Subject: Vertical carton lift for two-storey warehouses

Hello,

We are a start-up that fits out small web-shop warehouses. We need a vertical carton lift that takes packed cartons from the roller line on the lower floor to the one above. The first must run at a pilot site twelve weeks after the order. After that we expect 30 a year.

Cartons weigh up to 50 kg and measure up to 800 long, 700 wide and 500 mm high. The peak is 680 an hour. They arrive at the front on rollers 560 mm above the floor. They leave at the back, 410 mm above the upper floor, which lies at 6,590 mm.

The site gives us 4.8 m from the tip of the infeed to the tip of the outfeed, and 2.1 m across, with drive and feet. The lift may weigh 2.0 t empty. Our truck takes nothing longer than 6.5 m. Supply is 380 V three-phase, with motors of 2.6 kW in all.

The halls are dry, at 5 to 40 °C. The lift works two shifts, and our mechanic calls twice a year. A jammed carton may cost an hour's work with hand tools, no more.

We fence the lift on the lower floor. Gangways pass its left side and its back, so both must be closed against loose packing, and staff on the left must be able to see a stuck carton. Upstairs, the edge of any guard that people can reach over must be at least 850 mm from moving parts.

Our builder is a small steel-fabrication shop. There is no money for dies or moulds, and its welded frames are true to about 2 mm. We aim at 22,000 euros a lift, without installation.

Kind regards

# The design

## Six metres up, every five seconds

680 cartons an hour is one every 5.3 s. With the deck at 700 mm below and 7,014 above, the rise is 6.31 m.

| Option | At the brief's limits | Verdict |
|---|---|---|
| One platform, up and down | 2 × 6.31 m in 5.3 s is 2.4 m/s, with no time to load | too slow |
| Inclined belt at 20° | 6.44 m ÷ tan 20° = 17.7 m long | too long |
| Endless loop, rigid decks | needs a second shaft one deck deep: 4.22 + 1.27 = 5.5 m | too long |
| Endless loop, decks that curl | returns edge-on behind the lifting shaft: 4.22 m | chosen |

The loop is 658 pitches of 25.4 mm chain, or 16.7 m. At 30.5 m/min, six decks would pass every 5.5 s, which is 657 an hour. Seven stand 2,388 mm apart and pass every 4.7 s, which is 766.

## A deck that is stiff one way only

Each deck hangs by its leading bar on two inner chains and by its trailing bar on two outer ones. The pairs turn upward 1,270 mm apart, one deck length, so the deck rises level.

Between the bars, 23 slats lie on two one-way support chains. Their stop faces butt when the deck is flat. A carton's 490 N at mid-deck gives 490 × 1,270 ÷ 4 = 156 N m, or 78 a chain. Over a 16.25 mm lever that is 4.8 kN, on 48 mm² of stop face: 100 MPa. The other way the deck curls freely round the sprockets.

## One motor, and what a jam may bend

Three loaded decks can be on the rise: 3 × 50 × 9.81 = 1,472 N, which is 125 N m at the sprockets' 85.2 mm radius. With friction and a start, I allow 180 N m, still to be tested. A 2.2 kW motor gives 14.7 × 25 × 0.82 = 300 N m through a 25:1 worm gearbox. A 1.5 kW motor would give about 205, which is little margin. Two 200 W conveyor motors fill the 2.6 kW.

The gearbox sits on the shaft's end, with the motor lying along the tower. End to end, gearbox and motor would make the lift about 2.19 m wide.

A jam must not wreck a deck. The inverter trips at 220 N m, and a limiter in the gearbox slips at 250, or 2.93 kN of chain pull. At the middle of a trailing bar that gives 1,465 N × 556 mm ÷ 3,529 mm³ = 231 MPa, just under the 235 MPa yield. A limiter that slips 2 % late would use that up, so the bar needs a thicker wall before release. The motor's 20 N m brake holds the load, which asks 125 ÷ 25 = 5 N m.

## Four chains that wear differently

New chains may differ by 0.15 %, or 25 mm on this loop, so one common tensioner would leave some slack. Each chain therefore has its own foot idler on a sprung arm, which takes up 194 mm in all (1.16 %). Between visits the spring follows 16 to 22 mm of chain before a switch stops the lift.

The low drive keeps motor and gearbox within reach from the floor, but puts the take-ups in the pulling run. No returning deck balances the inner chains, so their springs are 142 mm long free, against 128 for the outer ones. Set to 90, they push with about 2,060 and 1,500 N.

## Shafts and stubs

The idlers overhang from the side walls on stubs, which leaves the carton's path clear. Only two shafts cross it, below the deck. The drive shaft keys all four chains in step. On the head shaft only the inner sprockets are keyed; the outer ones turn on plain bushes, so their slack reaches the take-ups.

Both runs of the inner chains hang on the head shaft. Worn-in loads of 3.8 kN at 221 mm and 1.7 kN at 126 mm from each bearing make 1,054 N m, or 86 MPa in a 50 mm bar. A keyway about doubles that; 42CrMo4 endures some 300 in rotating bending. Its bearings carry 5.5 kN against a rating of 35 kN: (35 ÷ 5.5)³ million turns, about 75,000 h.

## A tower for a 6.5 m truck

The posts are 8.2 m tall, so they are spliced at 5,710 mm; the longest piece is a 5,820 mm guide. Posts are open 80 × 6 angles and the glazing is 3 mm polycarbonate. Closed 80 × 5 tubes would add about 130 kg and 6 mm glass about 380, which takes 1.74 t to 2.25 t.

Welded frames are 2 mm out, so the guide brackets have 14 mm holes round M8 bolts: 3 mm each way. The guides' liners come in six lengths with 4 mm gaps, as polyethylene grows about 3 mm a length from 20 to 40 °C.

The back panels start 32 mm above the floor and lap the rear cross tube by 18 mm. Started at 132, they would leave an 82 mm slot for loose packing.

The buyer fences only the lower floor, so upstairs the front and right side have two panels each, at the same heights as the left's. They run from 5,802 mm, below the upper floor, to 8,198, which is 1,184 mm above the deck. Four screws free a panel to reach a jam. The outfeed's guards stand 990 mm above its rollers at the tower and 870 at their outer end. Sloped down to 420 there, they would be 430 mm too low.

## Materials and processes

At 30 lifts a year nothing earns a tool. The price also favours stock sections, sawn and drilled, for most of the frame and decks.

| Pieces | Material | Process |
|---|---|---|
| Posts, rails, beams, guides | S235 | saw, drill; base and head welded |
| Wall plates, take-up arms, torque arm | S235 | laser, weld |
| Slats and end bars | S235 tube, zinc plated | saw, drill |
| Stubs | S355 | turn, weld to flanges or arms |
| Sprockets | C45 | turn, mill, harden |
| Shafts | 42CrMo4 ground bar | turn, mill keyways |
| Liners and runners; skids and shoes | HDPE | saw; rout |
| Support wheels | acetal | turn |
| Thrust rings, pivot sliders | phosphor bronze | turn; saw and ream |
| Panels | polycarbonate | rout |
| Outfeed guards | aluminium 5052 | laser, fold |

Chains, bearings, gearmotors, rollers, sensors and screws are bought.

## Cables

All cables end in a junction box on the base, with one 40-pole socket for a separate cabinet. The lift motor and its brake have separate cables. Trunking on the rear left post takes the upper ones. The decks carry no wiring.

## Building and service

1. Weld the base and head, then drill them for the post screws; fit stubs, idlers, take-ups and shafts.
2. Raise the posts in pairs with their front and rear rails, screw on the side rails, splice the upper posts and lower the head between them.
3. Set the guides, feed in the chains, pin on the decks.
4. Fit gearmotor, glazing, conveyors and cables; set the springs to 90 mm and run empty.

Service is oil for the chains, grease for the four shaft bearings and a spanner on four spring nuts. A slat comes off with four screws.

## Check against the brief

| Target | Verdict |
|---|---|
| First lift in 12 weeks | not shown: no tooling to wait for, but chain and gearbox delivery must be asked |
| 30 a year, no dies or moulds | no dies or moulds: met; the shop's hours for 30 are still to be worked out |
| 50 kg cartons | drive met by calculation: 180 N m, trip at 220; decks open until the support chain's maker confirms 100 MPa; load test to follow |
| 800 × 700 × 500 mm | met: decks 1,270 × 900, 960 mm clear above at loading |
| 680 an hour | met: 766 |
| Rollers at 560, and 410 above the upper floor | met: 561 and 412 mm |
| 4.8 m long, 2.1 m wide | met: 4.22 and 1.87 m |
| 2.0 t | about 1.74 t estimated; to be weighed |
| 6.5 m pieces | met: 5.82 m |
| 380 V, 2.6 kW | met: 2.2 + 0.2 + 0.2 |
| 5 to 40 °C | liner gaps allow for it; to be tested |
| Two shifts, two visits a year | to be tested: depends on chain wear; over 16 mm in half a year, or oil needed sooner, calls for longer spring travel or a lubricator |
| Jam cleared in an hour | to be tested |
| Frames true to 2 mm | met for the guides, which adjust 3 mm each way; post screws have only 0.5, so drill their holes in the frames after welding |
| Left and back closed, view from the left | met: left clear from 1 m up; back panels reach down over the rear cross tube |
| 850 mm upstairs | met: 1,184 mm at the front and right side; over the outfeed's guards at least 870 mm to its rollers and over 950 mm to the slats |
| 22,000 euros | not costed; stock sections, one lift motor and untooled pieces serve it; to be priced before release |

Weak spots still open: the trailing bars need their thicker wall; a slat caught alone yields at about 1.2 kN, before the limiter slips; it needs 2.5 times the section modulus, or the buyer's yes to spare slats. The take-ups feel the working load; whether a loaded start trips their switches has to be worked out. Front and right side are open on the lower floor, so the lift may run only behind the buyer's fence. The outfeed's end stays open for the cartons, so its last rollers can be touched there; I must ask whether the buyer's line covers them, or add a hood.

design.py (build123d, millimetres) builds the pieces and their assembly, and ends with product, the parts list, where each made piece names the folder of its shop programs. Part 1 of 4:

FILE: design.py
"""Continuous vertical carton lift, Z layout: seven slat platforms on four endless chains."""
import math
from collections import defaultdict, namedtuple
from functools import cache

from build123d import *


X, Y, Z = Vector(1, 0, 0), Vector(0, 1, 0), Vector(0, 0, 1)
SIDES = (-1, 1)
ON_BASE = (Align.CENTER, Align.CENTER, Align.MIN)
HANGING = (Align.CENTER, Align.CENTER, Align.MAX)

# ---------------------------------------------------------------- stock and standards
Angle = namedtuple("Angle", "leg wall")
Tube = namedtuple("Tube", "w h wall r")
Flat = namedtuple("Flat", "w h")
Pipe = namedtuple("Pipe", "d wall")
Ring = namedtuple("Ring", "outside inside length")
Chain = namedtuple("Chain", "pitch roller between plate height pin teeth")
Key = namedtuple("Key", "d w h deep top")  # d: of its shaft; deep: in the shaft; top: of the hub's keyway, from the axis
Flanged = namedtuple("Flanged", "side bolts t h middle seat rim insert_at insert_w grub grub_at")
Shafting = namedtuple("Shafting", "d spacer washer_t bearing wall_hole")  # a shaft's journal, and what lies on it
Bore = namedtuple("Bore", "at along d depth tap sink", defaults=(0, 0))  # tap: the thread's pitch
Cut = namedtuple("Cut", "stock length holes bevel", defaults=((), 0))  # bevel: degrees by which both ends lean in toward +y
Blank = namedtuple("Blank", "w h thickness holes middle", defaults=(Vector(),))

POST, RAIL, BRACKET = Angle(80, 6), Angle(50, 5), Angle(35, 4)
POST_ROOT, RAIL_ROOT = 10, 7  # EN 10056-1 root radii: all that lies in an angle clears them, but they are not drawn
BEAM, STILE, CORNER, GUIDE = Tube(80, 80, 3, 6), Tube(80, 40, 3, 6), Tube(70, 40, 3, 6), Tube(40, 40, 4, 6)
SLAT, BAR, ROLLER_TUBE = Tube(25, 25, 1.2, 2.4), Tube(35, 35, 3, 4.5), Tube(40, 100, 4, 6)
SLEEVE, SLEEVE_HOLE = Pipe(12, 1.5), 12.5  # takes a bolt's squeeze inside a tube
LONG_SLEEVE, LONG_SLEEVE_HOLE = Pipe(20, 4), 20.5  # wider than the hole in a bracket's foot
SOCKET_HOLE, HEAD_HOLE = 22, 11.5  # let an M8 nut in its socket, or an M6 head, into a tube
CLEAR = {4: 4.5, 5: 5.5, 6: 6.6, 8: 9, 10: 11, 12: 13.5, 14: 15.5, 16: 18}
COARSE = {4: 0.7, 5: 0.8, 6: 1, 8: 1.25, 10: 1.5, 12: 1.75, 16: 2}
GLAND_M, SENSOR_M = 16, 18
FINE = {GLAND_M: 1.5, SENSOR_M: 1}
SINK = 2.24  # ISO 10642 head, in thread diameters
HEXAGON = {8: (13, 5.3, 6.8), 10: (16, 6.4, 8.4), 12: (18, 7.5, 10.8), 14: (21, 8.8, 12.8), 16: (24, 10, 14.8)}  # flats, head, nut
LIFT = Chain(25.4, 15.88, 15.75, 3.2, 24, 7.92, 21)  # ISO 606 16A-1
FEED = Chain(12.7, 8.51, 7.75, 1.6, 11.8, 4.45, 12)  # ISO 606 08B-1
LINK_PLAY, BUSH_PLAY = 0.4, 0.04
BUSH, PIVOT_BUSH = Ring(44, 40, 30), Ring(12, 10, 8)  # ISO 3547, PTFE-lined, in H7 bores
WASHERS = {8: Ring(24, 8.4, 2), 10: Ring(30, 10.5, 2.5), 12: Ring(37, 13, 3)}  # ISO 7093


def pitch_radius(chain):
    return chain.pitch / 2 / math.sin(math.pi / chain.teeth)


# ---------------------------------------------------------------- tower
WIDTH, DEPTH = 1570, 2000
HEIGHT, Z_SPLICE, SPLICE, SPLICE_L = 8200, 5710, Flat(60, 8), 240
SPLICE_IN = POST.wall + POST_ROOT + 1 + SPLICE.w / 2  # from the post's heel
FOOT, FOOT_T, FOOT_IN, ANCHOR_AT, LEVELLER_AT = 200, 10, 20, 70, -50
X_POST = WIDTH / 2
X_NEST, Y_NEST = X_POST - POST.wall, POST.wall  # the inner faces of the posts
X_BEAM = X_NEST - BEAM.w / 2
PLATE_T, PLATE_LAP = 8, 10  # the base's plates are welded all round
X_WALL = X_NEST - BEAM.w  # the side plates' outer face
X_PLATE = X_WALL - PLATE_T
X_CORNER = X_WALL + CORNER.w / 2
BEAM_L = DEPTH - 2 * Y_NEST
BEAM_BEVEL = 8  # takes a beam's outer corners out of the posts' roots
Z_SILL, Z_BASE = FOOT_T + BEAM.h, 1010
STILE_L = Z_BASE - BEAM.h - Z_SILL
Y_CORNER = Y_NEST + STILE.h / 2
BASE_STILES, HEAD_STILES = (480, 1400), (540, 1400)
BASE_SCREWS = [245 + 155 * k for k in range(5)]
FRONT_BAY, SIDE_BAY = 1110, 1030
FRONT_PAIRS, SIDE_PAIRS, REAR_PAIRS = (1950, 4170), (1795, 3915), (1920, 4025)  # the lower rail of each welded H
Z_CROWN = HEIGHT - RAIL.leg / 2
FRONT_SINGLES, SIDE_SINGLES, REAR_SINGLES = (6390, Z_CROWN), (5975, Z_CROWN - 55), (6090, Z_CROWN)
CROSS_RAIL_L, SIDE_RAIL_L = (span - 2 * (POST.wall + POST_ROOT + 1) for span in (WIDTH, DEPTH))
RAIL_SCREW_IN, RAIL_SCREW_GAP, SPARE_HOLES_AT = 35, 25, 656
NUT_PLATE, NUT_PLATE_L, NUT_PLATE_SLOPE = Flat(25, 8), 38, 30
NUT_PLATE_LAND = RAIL.leg - 2 * (RAIL.wall + RAIL_ROOT)
PROP_L, PROP_HOLE = 950, (41, 60)  # the short angle beside the motor guard; its hole, from the heel and from the top

# ---------------------------------------------------------------- take-ups
# Each chain's foot idler hangs on a sprung arm of its own. From new to worn the arm takes up 194 mm: the 0.15 % that
# ISO 606 allows a new chain, and 1 % of wear. Of the two matched pairs the longer goes outside.
SWING_PIVOT, SWING_L, SWING_W, SWING_T = (175, 435), 230, 76, 15
SWING_BACK, SWING_NEW, SWING_WORN, SWING_SLACK = 33, 30, -27, -39  # degrees rearward of plumb; the plunger's travel gives the outer two
SWING_OUT, BOSS_IN, BOSS_PLAY = 58, 20, 0.5  # from a chain's middle out to its arm, and in to the end of the arm's boss
BOSS, PIVOT_STUB_D = Pipe(55, 6), 50
ROD_R, ROD_LEAD = 115, 10  # the rod's pin on the arm: radius, and degrees ahead of the idler
ROD_M, ROD_L, ROD_EYE, ROD_PIN_M, ROD_PIN_L = 16, 280, Ring(32, 16, 17), 12, 20  # DIN 444 eye bolt on an ISO 7379 screw
ROD_OUT = SWING_OUT - ROD_PIN_L / 2
JACK_LUG, JACK_LUG_UP, JACK_LUG_RIM = Flat(80, 30), 10, 32
# The rod's nut is set, and reset as the chain wears, until the spring is 90 long: 1500 N, which is 800 N in a new outer chain.
SPRING_WIRE, SPRING_OD, SPRING_COILS, SPRING_FREE, SPRING_SET = 8, 64, 6, 128, 90
INNER_SPRING_FREE = 142  # no returning platform balances an inner chain: 2060 N, which is 1075 N in a new one
PLUNGER_FLANGE, PLUNGER_FLANGE_T, PLUNGER_D, PLUNGER_BORE, THROAT_D, THROAT_L = 76, 10, 45, 32, 17, 6
PLUNGER_BACK, PLUNGER_OUT = 6, 15  # to its shoulder and to its circlip
# The switch drops out when a slack chain lets the plunger 11 out, or a snagged one pulls it 5 back.
SWITCH_AHEAD, SWITCH_GAP = 3, 5  # of the flange's middle, and over its rim
LARGE_GROOVE, GROOVE_LAND = (37.5, 1.85), 4  # DIN 471 40
Y_JACK = BASE_STILES[0] - JACK_LUG.h / 2  # the lug's front face; a stile backs it
Y_PLUNGER = Y_JACK - SPRING_SET - PLUNGER_FLANGE_T


def on_swing(radius, degrees):
    return SWING_PIVOT[0] + radius * math.sin(math.radians(degrees)), SWING_PIVOT[1] - radius * math.cos(math.radians(degrees))


FOOT_IDLER = on_swing(SWING_L, SWING_NEW)
Y_ROD, Z_ROD = on_swing(ROD_R, SWING_NEW - ROD_LEAD)
Y_SWITCH = Y_PLUNGER + PLUNGER_FLANGE_T / 2 - SWITCH_AHEAD
Z_SWITCH_PLATE = Z_ROD + JACK_LUG_UP + JACK_LUG.w / 2

# ---------------------------------------------------------------- chain circuit
R = pitch_radius(LIFT)
PLATFORMS, SPACING, SPAN = 7, 94, 50  # spacing and platform length in chain pitches
LINKS = PLATFORMS * SPACING
X_INNER, X_OUTER = 500, 595
Y_FRONT = 300
Y_REAR = Y_FRONT + SPAN * LIFT.pitch
Y_RETURN = Y_REAR + 2 * R
DRIVE = (130, 570)
FRONT_IDLER, REAR_IDLER = (Y_FRONT - R, DRIVE[1] + 2 * R), (Y_REAR - R, DRIVE[1] + 2 * R)
Z_TAIL = 205
TAIL = (Y_REAR + R, Z_TAIL)
Z_FIRST = 1675  # pins of the lowest level platform


class Circuit:
    """A chain's way round equal wheels ((y, z), turn), counted in pitches from where it leaves the first."""

    def __init__(self, chain, wheels):
        self.chain, self.wheels, self.r, self.legs = chain, wheels, pitch_radius(chain), []
        runs = []
        for (a, turn_a), (b, turn_b) in zip(wheels, wheels[1:] + wheels[:1]):
            across, far = (turn_b - turn_a) * self.r, math.dist(a, b)
            runs.append((math.atan2(b[1] - a[1], b[0] - a[0]) - math.asin(across / far), math.sqrt(far**2 - across**2)))
        self.length = 0
        for (heading, run), (onward, _), (centre, turn) in zip(runs, runs[1:] + runs[:1], wheels[1:] + wheels[:1]):
            meets = self.length + run / chain.pitch
            self.length = meets + (turn * (onward - heading)) % math.tau * chain.teeth / math.tau
            self.legs.append((meets, self.length, heading, centre, turn))

    def point(self, s):
        s %= self.length
        meets, _, heading, (y, z), turn = next(leg for leg in self.legs if s <= leg[1])
        short = max(meets - s, 0) * self.chain.pitch
        a = heading + turn * max(s - meets, 0) * math.tau / self.chain.teeth
        return Vector(0, y + turn * self.r * math.sin(a) - short * math.cos(a), z - turn * self.r * math.cos(a) - short * math.sin(a))

    def straight(self, s):
        """How far the straight run that s lies on reaches, back and ahead."""
        s %= self.length
        start = max([0] + [leaves for _, leaves, *_ in self.legs if leaves <= s])
        end = min(meets for meets, *_ in self.legs if meets >= s)
        return [round((limit - s) * self.chain.pitch) for limit in (start, end)]

    def gap_way(self, centre, pin):
        """From a wheel's axis toward one of the rollers that lie on it."""
        meets = next(leg[0] for leg in self.legs if leg[3] == centre)
        return (self.point(pin + math.ceil(meets - pin)) - Vector(0, *centre)).normalized()


def inner_circuit(z_head, bulge=0):
    foot = Vector(FOOT_IDLER) + (Vector(FOOT_IDLER) - Vector(TAIL)).normalized() * bulge
    return Circuit(LIFT, [((DRIVE[0] - bulge, DRIVE[1]), -1), (REAR_IDLER, 1), ((TAIL[0], z_head), -1), (TAIL, -1), ((foot.X, foot.Y), -1)])


Z_HEAD = HEIGHT - (inner_circuit(HEIGHT).length - LINKS) * LIFT.pitch / 2  # closes the loop
HEAD, TOP_IDLER = (TAIL[0], Z_HEAD), (Y_FRONT + R, Z_HEAD)
INNER = inner_circuit(Z_HEAD)
OUTER = Circuit(LIFT, [(DRIVE, -1), (FRONT_IDLER, 1), (TOP_IDLER, -1), (HEAD, -1), (TAIL, -1), (FOOT_IDLER, -1)])
S_LEAD = INNER.legs[0][1] + (Z_FIRST - REAR_IDLER[1]) / LIFT.pitch - SPACING  # the entering platform's leading pivot
S_PIN = S_LEAD - 0.5
MM_A_DEGREE = LIFT.pitch * LIFT.teeth / 360

# ---------------------------------------------------------------- head section
HEAD_STILE_L, HEAD_PLATE_DOWN = 400, 150
Z_HEAD_FRAME = round(Z_HEAD, -1)
HEAD_SCREWS = [Z_HEAD_FRAME + dz for dz in (-130, 130)]
X_TIE, TIE_W, TIE_L, TIE_SLOT = 480, 100, 280, 40  # anchors the head to the upper floor
APRON_T, APRON_DOWN = 1.5, 120  # closes the rear face from the glazing up to the outfeed

# ---------------------------------------------------------------- guides and tracks
X_GUIDE, Z_GUIDE, GUIDE_L = 638, 950, 5820
LINER, LINER_SLOT, LINER_FLOOR, LINER_BEVEL = Flat(40, 15), 27, 5.5, 45
LINERS, LINER_GAP, LINER_SCREWS = 6, 4, (-400, 0, 400)  # short lengths, with room to grow in the warm
LINERS_AT = [GUIDE_L * ((k + 0.5) / LINERS - 0.5) for k in range(LINERS)]
LINER_FLARE = (30, 4)  # each mouth widens by 4 a side
RUNNER = Flat(12, 15)  # carries the rollers of a level run
RUNNER_NOSE, RUNNER_TIP = 40, Flat(6, 3)  # both ends run out to a low, narrow tip
TRACK_L, Y_LOW_TRACK, Y_TOP_TRACK = 1060, 950, 1020
TRACK_SCREWS = (-450, -150, 150, 450)
X_SKID, Y_SKID, Z_SKID, SKID_T, SKID_R, SKID_HORN = 250, 100, 2, 15, 148, 40
SKID_BOLTS = (250, 750, 1250, 1750)
SHOE_R, SHOE_BOLTS, Y_SHOE_TUBE = 100, 60, 1530  # keeps a deck from cutting the corner at the tail
BRACKET_L, BRACKET_END, BRACKET_HOLE = 150, 18, 20
BRACKET_FOOT, BRACKET_FLOAT = 22, 14  # a wide hole in its foot lets a guide be set to the chain, 3 each way

# ---------------------------------------------------------------- platforms
SLAT_L, SLAT_PITCH, X_SUPPORT = 900, 2 * LIFT.pitch, 330
SEGMENTS = SPAN // 2  # 23 slats and two bars
DECK = 20  # from the hinge line to the underside of slats and bars
TAB, TAB_T, TAB_HOLES = Flat(70, 22), 6, 50.8
BAR_BACK = 8  # a bar stands behind its pivot, to pass the head shaft's wheels
BAR_AT = SLAT_PITCH / 2 - BAR_BACK
# Stepped rings keep the lugs off the ends of the chain pins; the wide one covers a leading lug's slot
THRUST, WIDE_THRUST, THRUST_NECK, THRUST_FLANGE_T = Ring(17, 10.2, 3), Ring(25, 10.2, 4.5), 13, 1.5
SLIDER, SLIDER_L, SLIDER_PLAY, LUG_FLOAT = Flat(16, 8), 20, 0.3, 15  # the leading pivots float, as the chains wear
EYE_R, STOP_H, CURL = 11, 7.5, 36  # stop faces
LUG_T, LUG_R, LUG_PLAY, PIVOT_D = 8, 14, 0.5, 10
BLOCK, BLOCK_L = Flat(15, 25), 48
BLOCK_IN, BLOCK_PIN_HOLE, PIN_OUT = 16.5, 8.1, 2.5  # from a chain's middle to its block, which slides on two long pins
PIN_GROOVE = (6, 0.74)  # DIN 6799 6
BLOCK_FACE = BLOCK_IN + BLOCK.w
CLIP_AT = BLOCK_FACE + 0.2
Pivot = namedtuple("Pivot", "ring screw shoulder bar_in")  # bar_in: from a chain's middle to the end of its bar
TRAILING = Pivot("Thrust ring", "Pivot screw", 12, BLOCK_FACE + THRUST.length + LUG_PLAY + LUG_T)
LEADING = Pivot("Wide thrust ring", "Long pivot screw", 16, BLOCK_FACE + WIDE_THRUST.length + LUG_PLAY + LUG_T)

# ---------------------------------------------------------------- sprockets, stubs and shafts
SPROCKET_OD, TOOTH_T, TOOTH_TAPER, TOOTH_DOWN = 182, 14.5, 2, 10
IDLER_HUB, HUB_END, SET_SCREW_AT = 110, 55, 30
HUB_D, HUB_BORE = 90, 50  # on the drive shaft and the head shaft alike
BEARING_BORE, BEARING_OD, BEARING_W, BEARING_RIM, BEARING_AT = 30, 62, 16, 40, -2  # 6206
BEARING_END = BEARING_AT + 2 * BEARING_W
IDLER_THROAT, IDLER_SEAT, STUB_SEAT = 54, 61.98, 29.99  # N7 and g6, as the outer rings turn
WHEEL_D, WHEEL_W, WHEEL_END = 140, 40, 45
BORE_GROOVE, SHAFT_GROOVE = (65, 2.15), (28.6, 1.6)  # DIN 472 62, DIN 471 30
STUB_D, STUB_TIP, STUB_COLLAR, STUB_COLLAR_L, STUB_SPIGOT = 45, -7, 37, 3, 35
FLANGE, FLANGE_T, FLANGE_BOLTS = 130, 12, 100
X_FLANGE = X_PLATE - FLANGE_T
SHAFT_D, SHAFT_END, SHAFT_EDGE = 40, 755, 0.5
SHAFT_PLAY, GEARBOX_PLAY = 0.05, 0.01  # f7 in hubs and bushes, h6 in the gearbox
SHOULDER_R = 2  # the drive shaft steps down to its journals just inside the outer hubs
X_SHOULDER = X_OUTER + HUB_END - SHOULDER_R
JOURNAL_SPACER, HUB_SPACER, STACK_PLAY = Pipe(45, 2), Pipe(55, 2), 0.25  # tubes set each hub off from its bearing
HUB_WASHER = Ring(56, SHAFT_D, 6)  # ISO 8738, between an outer hub and the journal's spacer
KEY, GEARBOX_KEY, KEY_L = Key(HUB_BORE, 14, 9, 5.5, 28.8), Key(SHAFT_D, 12, 8, 5, 23.3), 50  # DIN 6885
KEYS_AT = {X_SUPPORT: X_SUPPORT + 14, X_INNER: X_INNER + 24, X_OUTER: X_OUTER + 24}
UCF208 = Flanged(130, 102, 16, 36, 21, 80, 51.8, 2, 49.2, 8, 41.2)
UCF210 = Flanged(143, 111, 18, 40, 22, 90, 62.5, 3, 51.6, 10, 42.6)
ON_DRIVE = Shafting(SHAFT_D, JOURNAL_SPACER, HUB_WASHER.length, UCF208, 60)
ON_HEAD = Shafting(HUB_BORE, HUB_SPACER, 0, UCF210, 70)  # both runs of the inner chains hang on the head shaft
HEAD_BUSH = Ring(55, HUB_BORE, 30)  # ISO 3547

# ---------------------------------------------------------------- drive
X_GEARBOX, WORM_CENTRES, WORM_RATIO = -880, 110, 25
GEARBOX_W, GEARBOX_L, GEARBOX_DOWN, GEARBOX_UP, GEARBOX_BOLTS = 130, 244, 125, 170, 116
MOTOR_FACE, MOTOR_FLANGE, MOTOR_FLANGE_T, MOTOR_BOLTS, MOTOR_SPIGOT = 170, 250, 13, 152, 180  # IEC 100L B5
MOTOR_D, MOTOR_BODY, MOTOR_L, MOTOR_SHAFT, MOTOR_BOX, MOTOR_BOX_AT = 196, 234, 380, 28, 105, 115
SLIP_HUB_D, SLIP_HUB_ENDS, SLIP_NUT_D = 60, (-71, 95), 80  # the hollow shaft, with the torque limiter's ring nut inboard
X_DRIVE_END, X_SLIP_HUB = (X_GEARBOX + x for x in SLIP_HUB_ENDS)
END_WASHER = Ring(55, CLEAR[12], 5)
ARM_T, ARM_HUB_R, ARM_EYE_R, Z_ANCHOR = 8, 100, 30, 230
ARM_BOSS, RUBBER_BUSH, RUBBER_CORE = Ring(35, 25, 24), Ring(25, 16, 24), Ring(16, 12.1, 28)
ARM_EYE = (BASE_STILES[0] - DRIVE[0], Z_ANCHOR - DRIVE[1])
X_ARM = X_GEARBOX + GEARBOX_W / 2
X_ARM_BUSH = X_ARM + ARM_T / 2
ARM_SPACER, ARM_SPACER_L = Pipe(22, 4), -X_WALL - STILE.wall - X_ARM_BUSH - RUBBER_CORE.length / 2
GEARBOX_KEYS = [X_GEARBOX + s * 32 for s in SIDES]
GUARD_W, GUARD_H, GUARD_LIP, GUARD_T, GUARD_R, Z_GUARD = 108, 380, 70, 1.5, 3, 753
GUARD_HOLES = [(20, 38), (20, 280), (88, 280)]  # from the left edge, down from the top

# ---------------------------------------------------------------- conveyors
ROLLERS, ROLLER_D, ROLLER_L, ROLLER_PITCH, AXLE_D = 7, 60, 1070, 12 * FEED.pitch, 15
X_BED, X_FEED_CHAIN = 580, -562
BED_UP, BED_NOSE, BED_L, CHANNEL_T = 35, 40, 1190, 3
CHANNEL_W = CHANNEL_T + ROLLER_TUBE.w - ROLLER_TUBE.wall
COVER_T, COVER_SLOT, COVER_BOLTS = 1.5, 36, (-230, -990)
# A bar under the lower strand and a strip over the upper one hold the chain within 0.6 of full mesh
CHAIN_BED, CHAIN_BED_L, Y_CHAIN_BED, WEAR_STRIP = Flat(32, 31), 910, -575, Flat(20, 1)
BED_MIDDLE = Vector(0, BED_NOSE - BED_L / 2, BED_UP - ROLLER_TUBE.h / 2)
BED_BOLTS, Z_BED_BOLTS = (-45, -105, -840), -45
FEED_MOTOR, FEED_MOTOR_BOLTS, Y_FEED_MOTOR = 90, 74, -ROLLERS * ROLLER_PITCH
FEED_TAKE_UP, FEED_SLACKEN = 20, 2  # the gearmotor slides out for 1.6 % of chain
Y_EYE, SENSOR_SCREWS = -990, 20
Y_EYE_ARM, Z_EYE_ARM, EYE_ARM_L = -120, -63, 570  # a second eye looks up between the two rollers next to the lift
X_EYE_ARM = X_BED - ROLLER_TUBE.w - EYE_ARM_L / 2
INFEED = Pos(0, -65, 658) * Rot(8, 0, 0)
OUTFEED = Pos(0, 1860, Z_HEAD_FRAME + 92) * Rot(0, 0, 180)
HANGER_T, Z_BED_ARM = 5, 572
LEG_BOLT = (INFEED * Pos(0, BED_BOLTS[2], Z_BED_BOLTS)).position
LEG_FOOT, LEG_L = 120, round(LEG_BOLT.Z) + 20
Z_LOW_CROSS = Z_HEAD_FRAME - (HEAD_STILE_L + BEAM.h) / 2
STRUT_LUG = 70
STRUT_ENDS = Vector(0, DEPTH + 40, Z_LOW_CROSS), (OUTFEED * Pos(0, BED_BOLTS[2], Z_BED_BOLTS)).position
STRUT_SPAN = (STRUT_ENDS[1] - STRUT_ENDS[0]).length
Z_OUTFEED_BEAM = OUTFEED.position.Z + BED_UP - ROLLER_TUBE.h - STILE.w / 2
# The outfeed's side guards keep cartons on the bed, and hands 1000 from the head shaft and 850 from the rollers; heights from the rollers' axes
FENCE_L, FENCE_T, FENCE_WING, FENCE_LIP, FENCE_LAND = 820, 3, 155, 30, 60
FENCE_HIGH, FENCE_LOW, FENCE_HEM, FENCE_SCREWS = 1020, 900, 13, (20, 500, 980)

# ---------------------------------------------------------------- glazing and electrics
REAR_PITCH, SIDE_PITCH, PANEL_GAP, PANEL_T = 1300, 1200, 4, 3
REAR_SCREW_IN, SIDE_SCREW_IN, PANEL_SCREW_GAP, REAR_SCREWS, PANEL_HOLE = 65, 15, 840, (-500, 0, 500), 9
WINDOW_W, Y_WINDOW = BASE_STILES[1] - BASE_STILES[0] - STILE.h, sum(BASE_STILES) / 2  # between the base's plates
X_CLEAT, CLEAT_L, CLEAT_SCREWS = 760, 860, (-380, 0, 380)
REAR_PANELS, SIDE_PANELS = [680 + REAR_PITCH * k for k in range(5)], [1600 + SIDE_PITCH * k for k in range(6)]
UPPER_PANELS = SIDE_PANELS[-2:]  # upstairs the front and the right side are closed too
STRIP, EDGING, BASE_EDGING = Flat(25, 3), Flat(30, 4), Flat(25, 4)
Z_STRIP_SCREW = REAR_PANELS[1] + REAR_PITCH / 2  # where a cross strip passes the rear upright
BOX_W, BOX_H, BOX_D, BOX_LID, BOX_WALL, BOX_SCREWS, BOX_FIXING = 78, 86, 50, 12, 3, (64, 72), 50
Z_STOP, Z_LAMP = 1780, 1866
Z_TOP_STOP = 8050
TRUNK, TRUNK_L, TRUNK_IN, Z_TRUNK = Flat(40, 25), 5600, 25, 3700
TRUNK_SCREWS = (-2600, -900, 900, 2600)
JUNCTION, JUNCTION_AT, JUNCTION_FIXING, JUNCTION_SCREWS = (360, 200, 70), (1735, 690), (290, 140), (344, 184)
GLAND_OUT = 45  # from the junction box's back
SENSOR_L, SENSOR_GAP, X_ARRIVAL, Z_ARRIVAL = 50, 3.5, -563, 1900
Y_OVERHANG = 140  # an eye on the base looks across the mouth, for a carton that stands out over its trailing bar


# ================================================================ hole patterns
def grid(a, b, centre=(0, 0)):
    return [(centre[0] + i * a / 2, centre[1] + j * b / 2) for i in SIDES for j in SIDES]


def bore(at, along, m, depth, kind="clear"):
    """A hole for an M<m> screw: "clear", "sunk", "tapped" or "fine"; "plain" has the diameter m itself."""
    d = CLEAR[m] if kind in ("clear", "sunk") else m
    return Bore(Vector(at), along, d, depth, {"tapped": COARSE.get(m), "fine": FINE.get(m)}.get(kind, 0), SINK * m if kind == "sunk" else 0)


def in_leg(stock, leg, across, z, m, kind="clear"):
    """From outside, through the leg of an angle that lies along leg."""
    return bore(leg * across + Z * z, X + Y - leg, m, stock.wall, kind)


def in_face(stock, face, z, m, kind="clear", across=0):
    """Into the +X or +Y face of a tube or flat; a thread takes a tube's near wall only."""
    size = stock.w if face == X else stock.h
    depth = stock.wall if kind == "tapped" and isinstance(stock, Tube) else size
    return bore(face * size / 2 + (X + Y - face) * across + Z * z, -face, m, depth, kind)


def one_wall(stock, face, z, m, wide, across=0):
    """A wide hole in a tube's +X or +Y face, and the screw's hole in the wall opposite."""
    mouth = in_face(stock, face, z, wide, "plain", across)
    return [mouth._replace(depth=stock.wall), bore(mouth.at - face * mouth.depth, face, m, stock.wall)]


def in_plate(thickness, points, m, kind="clear"):
    return [bore((*p, thickness), -Z, m, thickness, kind) for p in points]


def levels(pairs, bay, singles):
    return [z + up for z in pairs for up in (0, bay)] + list(singles)


def post_legs(side, rear):
    """Which of a post's legs lies in the front or rear face, and which in the side."""
    return (X, Y) if (side < 0) != rear else (Y, X)


SPLICE_SCREWS = (-90, -35, 35, 90)


def post_holes(side, rear, z0, z1):
    face, flank = post_legs(side, rear)
    rails = levels(REAR_PAIRS, SIDE_BAY, REAR_SINGLES) if rear else levels(FRONT_PAIRS, FRONT_BAY, FRONT_SINGLES)
    rails = [(face, z) for z in rails] + [(flank, z) for z in levels(SIDE_PAIRS, SIDE_BAY, SIDE_SINGLES)]
    spots = [(leg, RAIL_SCREW_IN, z + s * RAIL_SCREW_GAP / 2, 8, "sunk") for leg, z in rails for s in SIDES]
    spots += [(face, POST.leg / 2, z, 8, "sunk") for z in BASE_SCREWS + HEAD_SCREWS]
    spots += [(leg, POST.leg / 2, Z_SPLICE + dz, 8, "sunk") for leg in (X, Y) for dz in SPLICE_SCREWS]
    if rear:
        clad = [z + dz for z in REAR_PANELS for dz in REAR_SCREWS] + [OUTFEED.position.Z + dz for dz in FENCE_SCREWS]
        spots += [(face, REAR_SCREW_IN, z, 5, "tapped") for z in clad]
    panels = [(flank, z) for z in (SIDE_PANELS if side < 0 else UPPER_PANELS)] + [(face, z) for z in UPPER_PANELS if not rear]
    spots += [(leg, SIDE_SCREW_IN, z + s * PANEL_SCREW_GAP / 2, 5, "tapped") for leg, z in panels for s in SIDES]
    if side < 0:
        boxes = [Z_TOP_STOP] if rear else [Z_STOP, Z_LAMP]
        spots += [(face, POST.leg / 2, z + s * BOX_FIXING / 2, 4, "tapped") for z in boxes for s in SIDES]
        spots += [(face, POST.leg / 2, z, GLAND_M, "fine") for z in boxes]
        spots += [(face, TRUNK_IN, Z_TRUNK + dz, 4, "tapped") for dz in TRUNK_SCREWS if rear]
    return [in_leg(POST, leg, across, z - (z0 + z1) / 2, m, kind) for leg, across, z, m, kind in spots if z0 < z < z1]


def rail_holes(span, spare=0):
    pair = [(RAIL.leg + s * RAIL_SCREW_GAP) / 2 for s in SIDES]
    ends = [in_leg(RAIL, X, a, s * (span / 2 - RAIL_SCREW_IN), 8) for s in SIDES for a in pair]
    return ends + [in_leg(RAIL, X, a, spare * SPARE_HOLES_AT, 8) for a in pair if spare]


def post(side, rear, upper):
    z0, z1 = (Z_SPLICE, HEIGHT) if upper else (FOOT_T, Z_SPLICE)
    return Cut(POST, z1 - z0, post_holes(side, rear, z0, z1))


Z_STILE, Z_GUIDE_MIDDLE = Z_SILL + STILE_L / 2, Z_GUIDE + GUIDE_L / 2
SEATS = [Z_BASE, *(z + up for z in SIDE_PAIRS for up in (RAIL.leg / 2, SIDE_BAY - RAIL.leg / 2 + RAIL.wall)),
         SIDE_SINGLES[0] + RAIL.leg / 2, Z_HEAD_FRAME - HEAD_STILE_L / 2]  # where the guide brackets stand
BRACKET_REACH = BRACKET_L / 2 - BRACKET_END
TAB_XS = [s * X_SUPPORT + t * TAB_HOLES / 2 for s in SIDES for t in SIDES]
ROLLER_YS = [-k * ROLLER_PITCH for k in range(ROLLERS)]
BED_HOLES = [(y, 0) for y in ROLLER_YS] + [(y, Z_BED_BOLTS) for y in BED_BOLTS]
COVER_HOLES = [(y, Z_BED_BOLTS) for y in COVER_BOLTS]


def seat_beam(side):
    """+x is up and +y outward."""
    feet = [side * (y - DEPTH / 2) + s * (GUIDE.h / 2 + BRACKET_FOOT) for y in (Y_FRONT, Y_RETURN) for s in SIDES]
    holes = [hole for z in feet for hole in one_wall(BEAM, X, z, 8, LONG_SLEEVE_HOLE, X_GUIDE + 2 * BRACKET_REACH - X_BEAM)]
    eye = [in_face(BEAM, X, DEPTH / 2 - Y_OVERHANG + s * SENSOR_SCREWS, 4, "tapped") for s in SIDES if side < 0]
    return Cut(BEAM, BEAM_L, holes + eye, BEAM_BEVEL)


def corner_stile(length, heights):
    return Cut(CORNER, length, [hole for z in heights for hole in one_wall(CORNER, Y, z, 8, SOCKET_HOLE, X_POST - POST.leg / 2 - X_CORNER)])


def guide_bracket(end):
    return Cut(BRACKET, BRACKET_L, [in_leg(BRACKET, X, BRACKET_FOOT, end * BRACKET_REACH, BRACKET_FLOAT, "plain"),
                                    in_leg(BRACKET, Y, BRACKET_HOLE, -end * BRACKET_REACH, 8)])


def deck_tube(stock, length):
    return Cut(stock, length, [hole for x in TAB_XS for hole in one_wall(stock, Y, x, 6, HEAD_HOLE)])


def on_shaft(sizes, piece):
    return f"Head {piece.lower()}" if sizes is ON_HEAD else piece


def bearing_spacer(sizes):
    return Cut(sizes.spacer, X_WALL + sizes.bearing.insert_at - X_OUTER - HUB_END - sizes.washer_t)


X_GEARBOX_SPACER = X_WALL + UCF208.insert_at + UCF208.insert_w
JACK_LUG_L = X_PLATE - X_INNER - ROD_OUT + JACK_LUG_RIM
X_JACK_LUG = X_PLATE - JACK_LUG_L / 2
BOSS_L = X_OUTER - X_INNER - BOSS_PLAY
Z_CHAIN_BED = BED_UP - ROLLER_TUBE.h + CHANNEL_T + CHAIN_BED.h / 2

# The cutting list: every sawn piece lies along z, centred on its length.
CUTS = {
    "Front left post": post(-1, False, False),
    "Front right post": post(1, False, False),
    "Rear left post": post(-1, True, False),
    "Rear right post": post(1, True, False),
    "Front left top post": post(-1, False, True),
    "Front right top post": post(1, False, True),
    "Rear left top post": post(-1, True, True),
    "Rear right top post": post(1, True, True),
    "Splice": Cut(SPLICE, SPLICE_L, [in_face(SPLICE, Y, dz, 8, "tapped", POST.leg / 2 - SPLICE_IN) for dz in SPLICE_SCREWS]),
    "Lower front rail": Cut(RAIL, CROSS_RAIL_L, rail_holes(WIDTH, 1)),
    "Upper front rail": Cut(RAIL, CROSS_RAIL_L, rail_holes(WIDTH, -1)),
    "Rear rail": Cut(RAIL, CROSS_RAIL_L, rail_holes(WIDTH)),
    "Side rail": Cut(RAIL, SIDE_RAIL_L, rail_holes(DEPTH) + [
        in_leg(RAIL, Y, X_NEST - X_GUIDE - 2 * BRACKET_REACH, end * (y - DEPTH / 2 + s * (GUIDE.h / 2 + BRACKET_FOOT)), 8)
        for y in (Y_FRONT, Y_RETURN) for s in SIDES for end in SIDES]),
    "Front upright": Cut(RAIL, FRONT_BAY - RAIL.leg),
    "Side upright": Cut(RAIL, SIDE_BAY - RAIL.leg),
    "Rear upright": Cut(RAIL, SIDE_BAY - RAIL.leg, [in_leg(RAIL, X, RAIL.leg / 2, Z_STRIP_SCREW - REAR_PAIRS[0] - SIDE_BAY / 2, 4, "tapped")]),
    "Guard post": Cut(RAIL, PROP_L, [in_leg(RAIL, Y, PROP_HOLE[0], PROP_L / 2 - PROP_HOLE[1], 5)]),
    "Beam": Cut(BEAM, BEAM_L, bevel=BEAM_BEVEL),
    "Left seat beam": seat_beam(-1),
    "Right seat beam": seat_beam(1),
    "Base stile": Cut(STILE, STILE_L),
    "Anchor stile": Cut(STILE, STILE_L, one_wall(STILE, X, Z_ANCHOR - Z_STILE, 12, ARM_SPACER.d + 0.5)),
    "Left base corner": corner_stile(STILE_L, [Z_STILE - z for z in BASE_SCREWS]),
    "Right base corner": corner_stile(STILE_L, [z - Z_STILE for z in BASE_SCREWS]),
    "Head stile": Cut(STILE, HEAD_STILE_L),
    "Head corner": corner_stile(HEAD_STILE_L, [z - Z_HEAD_FRAME for z in HEAD_SCREWS]),
    "Nut plate": Cut(NUT_PLATE, NUT_PLATE_L, [in_face(NUT_PLATE, Y, s * RAIL_SCREW_GAP / 2, 8, "tapped") for s in SIDES]),
    "Short sleeve": Cut(SLEEVE, GUIDE.w - GUIDE.wall),
    "Long sleeve": Cut(LONG_SLEEVE, BEAM.w - BEAM.wall),
    "Arm spacer": Cut(ARM_SPACER, ARM_SPACER_L),
    "Wheel spacer": Cut(HUB_SPACER, X_INNER - TOOTH_T / 2 - X_SUPPORT - WHEEL_END),
    "Sprocket spacer": Cut(HUB_SPACER, X_OUTER - TOOTH_T / 2 - X_INNER - HUB_END - STACK_PLAY),
    "Bearing spacer": bearing_spacer(ON_DRIVE),
    "Head bearing spacer": bearing_spacer(ON_HEAD),
    "Gearbox spacer": Cut(JOURNAL_SPACER, -X_SLIP_HUB - X_GEARBOX_SPACER),
    "Shoe tube": Cut(BAR, 2 * X_PLATE),
    "Panel cleat": Cut(EDGING, CLEAT_L, [in_face(EDGING, Y, z, 5, "tapped") for z in CLEAT_SCREWS]),
    "Skid angle": Cut(BRACKET, BEAM_L - 2 * STILE.w, [in_leg(BRACKET, X, BRACKET_HOLE, y - DEPTH / 2, 8) for y in SKID_BOLTS]),
    "Cross tube": Cut(STILE, 2 * X_WALL),
    "Rear beam": Cut(STILE, CROSS_RAIL_L),
    "Outfeed beam": Cut(STILE, 2 * X_PLATE),
    "Guide": Cut(GUIDE, GUIDE_L, [hole for z in SEATS for hole in one_wall(GUIDE, Y, z + BRACKET_HOLE - Z_GUIDE_MIDDLE, 8, SLEEVE_HOLE)]
                 + [in_face(GUIDE, X, z + dz, 4, "tapped") for z in LINERS_AT for dz in LINER_SCREWS]
                 + [bore((s * SENSOR_SCREWS / 2, -GUIDE.h / 2, Z_ARRIVAL - Z_GUIDE_MIDDLE), Y, 4, GUIDE.wall, "tapped") for s in SIDES]),
    "Left bracket": guide_bracket(1),
    "Right bracket": guide_bracket(-1),
    "Track": Cut(GUIDE, TRACK_L, [in_face(GUIDE, X, z, 4, "tapped") for z in TRACK_SCREWS]),
    "Long track arm": Cut(GUIDE, X_PLATE - X_INNER - GUIDE.w / 2),
    "Top track arm": Cut(GUIDE, X_PLATE - X_OUTER - GUIDE.w / 2),
    "Runner": Cut(RUNNER, TRACK_L, [in_face(RUNNER, Y, z, 4, "sunk") for z in TRACK_SCREWS]),
    "Guide liner": Cut(LINER, GUIDE_L / LINERS - LINER_GAP, [bore((0, LINER_FLOOR, z), -Y, 4, LINER_FLOOR, "sunk") for z in LINER_SCREWS],
                       LINER_BEVEL),
    "Slat": deck_tube(SLAT, SLAT_L),
    "Leading bar": deck_tube(BAR, 2 * (X_INNER - LEADING.bar_in)),
    "Trailing bar": deck_tube(BAR, 2 * (X_OUTER - TRAILING.bar_in)),
    "Attachment block": Cut(BLOCK, BLOCK_L, [in_face(BLOCK, X, 0, 8, "tapped")]
                            + [in_face(BLOCK, X, s * LIFT.pitch / 2, BLOCK_PIN_HOLE, "plain") for s in SIDES]),
    "Pivot slider": Cut(SLIDER, SLIDER_L, [in_face(SLIDER, Y, 0, PIVOT_BUSH.outside, "plain")]),
    "Swing boss": Cut(BOSS, BOSS_L, [bore(Z * BOSS_L / 2, -Z, BUSH.outside, BOSS_L, "plain")]),
    "Jack lug": Cut(JACK_LUG, JACK_LUG_L, [in_face(JACK_LUG, Y, x + ROD_OUT - X_JACK_LUG, BUSH.outside, "plain", -JACK_LUG_UP)
                                           for x in (X_INNER, X_OUTER)]),
    "Chain bed": Cut(CHAIN_BED, CHAIN_BED_L, [in_face(CHAIN_BED, X, Y_CHAIN_BED - y, d, "plain", Z_BED_BOLTS - Z_CHAIN_BED)
                                              for y, d in zip((*COVER_BOLTS, BED_BOLTS[2]), (SLEEVE_HOLE, SLEEVE_HOLE + 4, SOCKET_HOLE))], 45),
    "Wear strip": Cut(WEAR_STRIP, BED_L - 20),
    "Eye arm": Cut(BRACKET, EYE_ARM_L, [in_leg(BRACKET, X, BRACKET_HOLE, s * SENSOR_SCREWS - X_EYE_ARM, 4, "tapped") for s in SIDES]),
    "Roller rail": Cut(ROLLER_TUBE, BED_L, [hole for y, z in BED_HOLES for hole in one_wall(ROLLER_TUBE, X, BED_MIDDLE.Y - y, 8, SLEEVE_HOLE, z - BED_MIDDLE.Z)]
                       + [in_face(ROLLER_TUBE, Y, BED_MIDDLE.Y - Y_EYE + s * SENSOR_SCREWS, 4, "tapped") for s in SIDES]),
    "Infeed arm": Cut(RAIL, X_PLATE - X_BED - HANGER_T),
    "Infeed leg": Cut(RAIL, LEG_L, [in_leg(RAIL, leg, RAIL.leg / 2, LEG_BOLT.Z - HANGER_T - LEG_L / 2, 8) for leg in (X, Y)]),
    "Outfeed strut": Cut(RAIL, round(STRUT_SPAN) + 40, [in_leg(RAIL, X, RAIL.leg / 2, s * STRUT_SPAN / 2, 8) for s in SIDES]),
    "Cross strip": Cut(STRIP, WIDTH - 2 * POST.leg - 4, [in_face(STRIP, Y, RAIL.leg / 2, 4, "sunk")]),
    "Upright strip": Cut(STRIP, REAR_PITCH - STRIP.w - 2),
    "Edging": Cut(EDGING, SIDE_PITCH - PANEL_GAP, [in_face(EDGING, Y, s * PANEL_SCREW_GAP / 2, 5) for s in SIDES]),
    "Rear edging": Cut(EDGING, REAR_PITCH - PANEL_GAP, [in_face(EDGING, Y, z, 5) for z in REAR_SCREWS]),
    "Base edging": Cut(BASE_EDGING, CLEAT_L, [in_face(BASE_EDGING, Y, z, 5) for z in CLEAT_SCREWS]),
}
LINER_OUTLINE = [(s * x, y) for s in SIDES for x, y in
                 [(LINER.w / 2, 0), (LINER.w / 2, LINER.h), (LINER_SLOT / 2, LINER.h), (LINER_SLOT / 2, LINER_FLOOR)][::s]]


def stub_seat(centre):
    return in_plate(PLATE_T, grid(FLANGE_BOLTS, FLANGE_BOLTS, centre), 10)


def bearing_seat(centre, sizes):
    return in_plate(PLATE_T, grid(sizes.bearing.bolts, sizes.bearing.bolts, centre), 14) + in_plate(PLATE_T, [centre], sizes.wall_hole, "plain")


def blank(low, high, thickness, holes=()):
    """A plate between two corners, with its holes measured from its own middle."""
    middle = (Vector(low) + Vector(high)) / 2
    return Blank(high[0] - low[0], high[1] - low[1], thickness, [h._replace(at=h.at - middle) for h in holes], middle)


# Rectangular plates; those of the sides are laid out in the tower's y and z.
Z_PLATES = Z_SILL - PLATE_LAP, Z_BASE - BEAM.h + PLATE_LAP
REAR_CORNERS = (BASE_STILES[1] - 10, Z_PLATES[0]), (DEPTH - Y_NEST, Z_PLATES[1])
REAR_HOLES = stub_seat(REAR_IDLER) + stub_seat(TAIL)
GLAND_YS = [JUNCTION_AT[0] + 32 * (k - 4.5) for k in range(10)]
Z_WIRING, Z_LOW_WIRING, EARTH_SCREW = 880, 480, (GLAND_YS[5], 430)
WALL_GLANDS = [(y, Z_WIRING) for y in GLAND_YS[:4]] + [(y, Z_LOW_WIRING) for y in GLAND_YS[6:]]
APRON_GLAND = (-670, Z_LOW_CROSS - 90)
SHOE_HOLES = [(s * SHOE_BOLTS / 2, 0) for s in SIDES]
HANGER_HOLES = in_plate(HANGER_T, [(y, Z_BED_BOLTS) for y in BED_BOLTS[:2]], 8)
PLATES = {
    "Front plate": blank((Y_NEST, Z_PLATES[0]), (BASE_STILES[0] + 30, Z_PLATES[1]), PLATE_T,
                         stub_seat(FRONT_IDLER) + stub_seat(SWING_PIVOT) + bearing_seat(DRIVE, ON_DRIVE)
                         + in_plate(PLATE_T, [(BASE_STILES[0], Z_ANCHOR)], 12)),
    "Right rear plate": blank(*REAR_CORNERS, PLATE_T, REAR_HOLES),
    "Left rear plate": blank(*REAR_CORNERS, PLATE_T, REAR_HOLES + in_plate(PLATE_T, grid(*JUNCTION_FIXING, JUNCTION_AT), 4, "tapped")
                             + in_plate(PLATE_T, WALL_GLANDS, GLAND_M, "fine") + in_plate(PLATE_T, [EARTH_SCREW], 6, "tapped")),
    "Front head plate": blank((Y_NEST, Z_HEAD_FRAME - HEAD_PLATE_DOWN), (HEAD_STILES[0] + 10, Z_HEAD_FRAME + HEAD_PLATE_DOWN), PLATE_T,
                              stub_seat(TOP_IDLER)),
    "Rear head plate": blank((HEAD_STILES[1] - 10, Z_HEAD_FRAME - HEAD_PLATE_DOWN), (DEPTH - Y_NEST, Z_HEAD_FRAME + HEAD_PLATE_DOWN), PLATE_T,
                             bearing_seat(HEAD, ON_HEAD)),
    "Foot": Blank(FOOT, FOOT, FOOT_T, in_plate(FOOT_T, [(-ANCHOR_AT, ANCHOR_AT), (ANCHOR_AT, -ANCHOR_AT)], 16)
                  + in_plate(FOOT_T, [(LEVELLER_AT, LEVELLER_AT)], 16, "tapped")),
    "Stub flange": Blank(FLANGE, FLANGE, FLANGE_T, in_plate(FLANGE_T, grid(FLANGE_BOLTS, FLANGE_BOLTS), 10)
                         + in_plate(FLANGE_T, [(0, 0)], STUB_SPIGOT + 0.3, "plain")),
    "Infeed hanger": blank((-125, -145), (58, -25), HANGER_T, HANGER_HOLES),
    "Outfeed cleat": blank((-130, BED_UP - ROLLER_TUBE.h), (-25, -15), HANGER_T, HANGER_HOLES),
    "Strut lug": blank((DEPTH - Y_NEST, Z_LOW_CROSS - 30), (DEPTH - Y_NEST + STRUT_LUG, Z_LOW_CROSS + 30), HANGER_T,
                       in_plate(HANGER_T, [(STRUT_ENDS[0].Y, Z_LOW_CROSS)], 8)),
    "Rail end": Blank(ROLLER_TUBE.w, ROLLER_TUBE.h, CHANNEL_T, []),
    "Sensor plate": blank((-X_GUIDE - 18, Z_ARRIVAL - 16), (X_ARRIVAL + 16, Z_ARRIVAL + 16), PLATE_T,
                          in_plate(PLATE_T, [(s * SENSOR_SCREWS / 2 - X_GUIDE, Z_ARRIVAL) for s in SIDES], 4)
                          + in_plate(PLATE_T, [(X_ARRIVAL, Z_ARRIVAL)], SENSOR_M, "fine")),
    "Leg foot": Blank(LEG_FOOT, 80, HANGER_T, in_plate(HANGER_T, [(35, 0)], 12)),
    "Rear panel": blank((PANEL_GAP / 2, (PANEL_GAP - REAR_PITCH) / 2), (X_POST - REAR_SCREW_IN + 15, (REAR_PITCH - PANEL_GAP) / 2), PANEL_T,
                        in_plate(PANEL_T, [(X_POST - REAR_SCREW_IN, z) for z in REAR_SCREWS], PANEL_HOLE, "plain")),
    "Side panel": Blank(DEPTH, SIDE_PITCH - PANEL_GAP, PANEL_T, in_plate(PANEL_T, grid(DEPTH - 2 * SIDE_SCREW_IN, PANEL_SCREW_GAP), PANEL_HOLE, "plain")),
    "Front panel": Blank(WIDTH - PANEL_GAP, SIDE_PITCH - PANEL_GAP, PANEL_T,
                         in_plate(PANEL_T, grid(WIDTH - 2 * SIDE_SCREW_IN, PANEL_SCREW_GAP), PANEL_HOLE, "plain")),
    "Base panel": Blank(WINDOW_W - PANEL_GAP, STILE_L - PANEL_GAP, PANEL_T,
                        in_plate(PANEL_T, [(y, s * (STILE_L - EDGING.w) / 2) for y in CLEAT_SCREWS for s in SIDES], PANEL_HOLE, "plain")),
    "Apron": blank((1 - X_PLATE, Z_LOW_CROSS - APRON_DOWN), (X_PLATE - 1, Z_OUTFEED_BEAM - 20), APRON_T,
                   in_plate(APRON_T, [APRON_GLAND], GLAND_M + 0.3, "plain")),
    "Shoe arm": blank((Y_SHOE_TUBE + BAR.w / 2 - TAIL[0], -15), (SHOE_BOLTS / 2 + 15, 15), PLATE_T, in_plate(PLATE_T, SHOE_HOLES, 8)),
    "Switch plate": blank((X_PLATE - JACK_LUG_L + 10, Y_SWITCH - 20), (X_PLATE - 20, BASE_STILES[0]), HANGER_T,
                          in_plate(HANGER_T, [(x + ROD_OUT, Y_SWITCH) for x in (X_INNER, X_OUTER)], SENSOR_M + 0.3, "plain")),
}


# ================================================================ sawn and cut pieces
def drill(holes):
    for hole in holes:
        with Locations(Plane(hole.at, z_dir=hole.along)):
            Cylinder(hole.d / 2, hole.depth, align=ON_BASE, mode=Mode.SUBTRACT)
            if hole.sink:
                Cone(hole.sink / 2, hole.d / 2, (hole.sink - hole.d) / 2, align=ON_BASE, mode=Mode.SUBTRACT)

def sawn(name):
    stock, length, holes, bevel = CUTS[name]
    with BuildPart() as piece:
        with BuildSketch():
            if isinstance(stock, Angle):
                Rectangle(stock.leg, stock.wall, align=Align.MIN)
                Rectangle(stock.wall, stock.leg, align=Align.MIN)
            elif isinstance(stock, Tube):
                RectangleRounded(stock.w, stock.h, stock.r)
                RectangleRounded(stock.w - 2 * stock.wall, stock.h - 2 * stock.wall, stock.r - stock.wall, mode=Mode.SUBTRACT)
            elif isinstance(stock, Pipe):
                Circle(stock.d / 2)
                Circle(stock.d / 2 - stock.wall, mode=Mode.SUBTRACT)
            elif stock is LINER:
                Polygon(*LINER_OUTLINE, align=None)
            else:
                Rectangle(stock.w, stock.h)
        extrude(amount=length / 2, both=True)
        if bevel:
            with BuildSketch(Plane.ZY):
                Trapezoid(length, stock.h, 90 - bevel, align=(Align.CENTER, Align.MIN if stock is LINER else Align.CENTER))
            extrude(amount=stock.w, both=True, mode=Mode.INTERSECT)
        drill(holes)
    return piece.part


def plate(name):
    w, h, thickness, holes, _ = PLATES[name]
    with BuildPart() as piece:
        with BuildSketch():
            RectangleRounded(w, h, 3)
        extrude(amount=thickness)
        drill(holes)
    return piece.part


def make_front_left_post():
    return sawn("Front left post")


def make_front_right_post():
    return sawn("Front right post")


def make_rear_left_post():
    return sawn("Rear left post")


def make_rear_right_post():
    return sawn("Rear right post")


def make_front_left_top_post():
    return sawn("Front left top post")


def make_front_right_top_post():
    return sawn("Front right top post")


def make_rear_left_top_post():
    return sawn("Rear left top post")


def make_rear_right_top_post():
    return sawn("Rear right top post")


def make_splice():
    return sawn("Splice")


def make_lower_front_rail():
    return sawn("Lower front rail")


def make_upper_front_rail():
    return sawn("Upper front rail")


def make_rear_rail():
    return sawn("Rear rail")


def make_side_rail():
    return sawn("Side rail")


def make_front_upright():
    return sawn("Front upright")


def make_side_upright():
    return sawn("Side upright")


def make_rear_upright():
    return sawn("Rear upright")


def make_guard_post():
    return sawn("Guard post")


def make_beam():
    return sawn("Beam")


def make_left_seat_beam():
    return sawn("Left seat beam")


def make_right_seat_beam():
    return sawn("Right seat beam")


def make_base_stile():
    return sawn("Base stile")


def make_anchor_stile():
    return sawn("Anchor stile")


def make_left_base_corner():
    return sawn("Left base corner")


def make_right_base_corner():
    return sawn("Right base corner")


def make_head_stile():
    return sawn("Head stile")


def make_head_corner():
    return sawn("Head corner")


def make_nut_plate():
    """Its ends are ground back from the rail's root."""
    rise = (NUT_PLATE_L - NUT_PLATE_LAND) / 2 * math.tan(math.radians(NUT_PLATE_SLOPE))
    with BuildPart() as piece:
        add(sawn("Nut plate"))
        with BuildSketch(Plane.ZY):
            for s in SIDES:
                end, top = s * NUT_PLATE_L / 2, NUT_PLATE.h / 2
                Polygon(*[(s * NUT_PLATE_LAND / 2, top), (end, top - rise), (end, top)][::s], align=None)
        extrude(amount=NUT_PLATE.w, both=True, mode=Mode.SUBTRACT)
    return piece.part


def make_short_sleeve():
    return sawn("Short sleeve")


def make_long_sleeve():
    return sawn("Long sleeve")


def make_arm_spacer():
    return sawn("Arm spacer")


def make_wheel_spacer():
    return sawn("Wheel spacer")


def make_sprocket_spacer():
    return sawn("Sprocket spacer")


def make_bearing_spacer():
    return sawn("Bearing spacer")


def make_head_bearing_spacer():
    return sawn("Head bearing spacer")


def make_gearbox_spacer():
    return sawn("Gearbox spacer")


def make_shoe_tube():
    return sawn("Shoe tube")


def make_panel_cleat():
    return sawn("Panel cleat")


def make_skid_angle():
    return sawn("Skid angle")


def make_cross_tube():
    return sawn("Cross tube")


def make_rear_beam():
    return sawn("Rear beam")


def make_outfeed_beam():
    return sawn("Outfeed beam")


def make_guide():
    return sawn("Guide")


def make_left_bracket():
    return sawn("Left bracket")


def make_right_bracket():
    return sawn("Right bracket")


def make_track():
    return sawn("Track")


def make_long_track_arm():
    return sawn("Long track arm")


def make_top_track_arm():
    return sawn("Top track arm")


def make_runner():
    root, end = TRACK_L / 2 - RUNNER_NOSE, TRACK_L / 2
    with BuildPart() as runner:
        add(sawn("Runner"))
        with BuildSketch(Plane.ZY):  # ramps
            for s in SIDES:
                Polygon(*[(s * root, RUNNER.h / 2), (s * end, RUNNER_TIP.h - RUNNER.h / 2), (s * end, RUNNER.h / 2)][::s], align=None)
        extrude(amount=RUNNER.w, both=True, mode=Mode.SUBTRACT)
        with BuildSketch(Plane.ZX):  # side tapers
            for s, t in grid(2, 2):
                Polygon(*[(s * root, t * RUNNER.w / 2), (s * end, t * RUNNER_TIP.w / 2), (s * end, t * RUNNER.w / 2)][::round(s * t)], align=None)
        extrude(amount=RUNNER.h, both=True, mode=Mode.SUBTRACT)
    return runner.part


def make_guide_liner():
    """Bevelled ends and flared mouths lead the chain in."""
    end, (flare_l, flare_w) = CUTS["Guide liner"].length / 2, LINER_FLARE
    with BuildPart() as liner:
        add(sawn("Guide liner"))
        with BuildSketch(Plane.ZX.offset(LINER_FLOOR)):
            with PolarLocations(end, 2):
                Polygon((-flare_l, -LINER_SLOT / 2), (0, -LINER_SLOT / 2 - flare_w), (0, LINER_SLOT / 2 + flare_w), (-flare_l, LINER_SLOT / 2), align=None)
        extrude(amount=LINER.h, mode=Mode.SUBTRACT)
    return liner.part


def make_slat():
    return sawn("Slat")


def make_leading_bar():
    return sawn("Leading bar")


def make_trailing_bar():
    return sawn("Trailing bar")


def make_attachment_block():
    return sawn("Attachment block")


def make_pivot_slider():
    return sawn("Pivot slider")


def make_swing_boss():
    return sawn("Swing boss")


def make_chain_bed():
    return sawn("Chain bed")


def make_wear_strip():
    return sawn("Wear strip")


def make_eye_arm():
    return sawn("Eye arm")


def make_jack_lug():
    return sawn("Jack lug")


def make_roller_rail():
    return sawn("Roller rail")


def make_infeed_arm():
    return sawn("Infeed arm")


def make_infeed_leg():
    return sawn("Infeed leg")


def make_outfeed_strut():
    return sawn("Outfeed strut")


def make_cross_strip():
    return sawn("Cross strip")


def make_upright_strip():
    return sawn("Upright strip")


def make_edging():
    return sawn("Edging")


def make_rear_edging():
    return sawn("Rear edging")


def make_base_edging():
    return sawn("Base edging")


def make_front_plate():
    return plate("Front plate")


def make_right_rear_plate():
    return plate("Right rear plate")


def make_left_rear_plate():
    return plate("Left rear plate")


def make_front_head_plate():
    return plate("Front head plate")


def make_rear_head_plate():
    return plate("Rear head plate")


def make_foot():
    return plate("Foot")


def make_stub_flange():
    return plate("Stub flange")


def make_infeed_hanger():
    return plate("Infeed hanger")


def make_outfeed_cleat():
    return plate("Outfeed cleat")


def make_strut_lug():
    return plate("Strut lug")


def make_rail_end():
    return plate("Rail end")


def make_sensor_plate():
    return plate("Sensor plate")


def make_leg_foot():
    return plate("Leg foot")


def make_rear_panel():
    return plate("Rear panel")


def make_side_panel():
    return plate("Side panel")


def make_front_panel():
    return plate("Front panel")


def make_base_panel():
    return plate("Base panel")


def make_apron():
    return plate("Apron")


def make_shoe_arm():
    return plate("Shoe arm")


def make_switch_plate():
    return plate("Switch plate")


def make_floor_tie():
    with BuildPart() as tie:
        with BuildSketch():
            RectangleRounded(TIE_W, TIE_L, 6, align=(Align.CENTER, Align.MIN))
            with Locations((0, TIE_L - TIE_W / 2)):
                SlotCenterToCenter(TIE_SLOT, CLEAR[16], rotation=90, mode=Mode.SUBTRACT)
        extrude(amount=PLATE_T)
    return tie.part


LUG_HOLES = in_plate(LUG_T, [(0, 0)], PIVOT_BUSH.outside, "plain")


def bar_lug(slotted):
    """Closes the end of a bar and reaches down to its pivot; +x points away from the deck."""
    front, back, top = BAR.w / 2 - BAR_BACK, -BAR.w / 2 - BAR_BACK, DECK + BAR.h
    slot_l, rim = SLIDER_L + 2 * (LUG_FLOAT + 1), LUG_R - SLIDER.w / 2
    reach, waist = (slot_l / 2, LUG_R) if slotted else (LUG_R, 0)
    with BuildPart() as lug:
        with BuildSketch():
            Polygon((reach, waist), (front, DECK), (front, top), (back, top), (back, DECK), (max(back, -reach), waist), align=None)
            if slotted:
                RectangleRounded(slot_l + 2 * rim, 2 * LUG_R, rim)
                RectangleRounded(slot_l, SLIDER.w + SLIDER_PLAY, 1, mode=Mode.SUBTRACT)
            else:
                Circle(LUG_R)
                Circle(PIVOT_BUSH.outside / 2, mode=Mode.SUBTRACT)
        extrude(amount=LUG_T)
        fillet(lug.edges().filter_by(Axis.Z).group_by(Axis.Y)[-1], BAR.r)
    return lug.part


def make_leading_lug():
    return bar_lug(slotted=True)


def make_trailing_lug():
    return bar_lug(slotted=False)


def make_skid():
    """In the tower's y and z. Its horn turns the returning slats, and its back carries them, upside down, clear of the floor."""
    y, z = TAIL
    back, outside = z - SKID_R, y + SKID_R + SKID_HORN
    with BuildPart() as skid:
        with BuildSketch():
            with BuildLine():
                Polyline((y, back), (Y_SKID + 70, back), (Y_SKID, back - 25), (Y_SKID, Z_SKID), (outside, Z_SKID), (outside, z + 50),
                         (y + SKID_R + 15, z + 50), (y + SKID_R, z))
                RadiusArc((y + SKID_R, z), (y, back), SKID_R)
            make_face()
            with Locations([(bolt, FOOT_T + BRACKET_HOLE) for bolt in SKID_BOLTS]):
                SlotCenterToCenter(6, CLEAR[8], mode=Mode.SUBTRACT)
        extrude(amount=SKID_T, dir=Z)
    return skid.part


def make_tail_shoe():
    with BuildPart() as shoe:
        with BuildSketch():
            Circle(SHOE_R)
            with Locations((-SHOE_R, 0)):
                Rectangle(10, SHOE_R, mode=Mode.SUBTRACT)  # a flat toward the tube
        extrude(amount=SKID_T)
        drill(in_plate(SKID_T, SHOE_HOLES, 8))
    return shoe.part
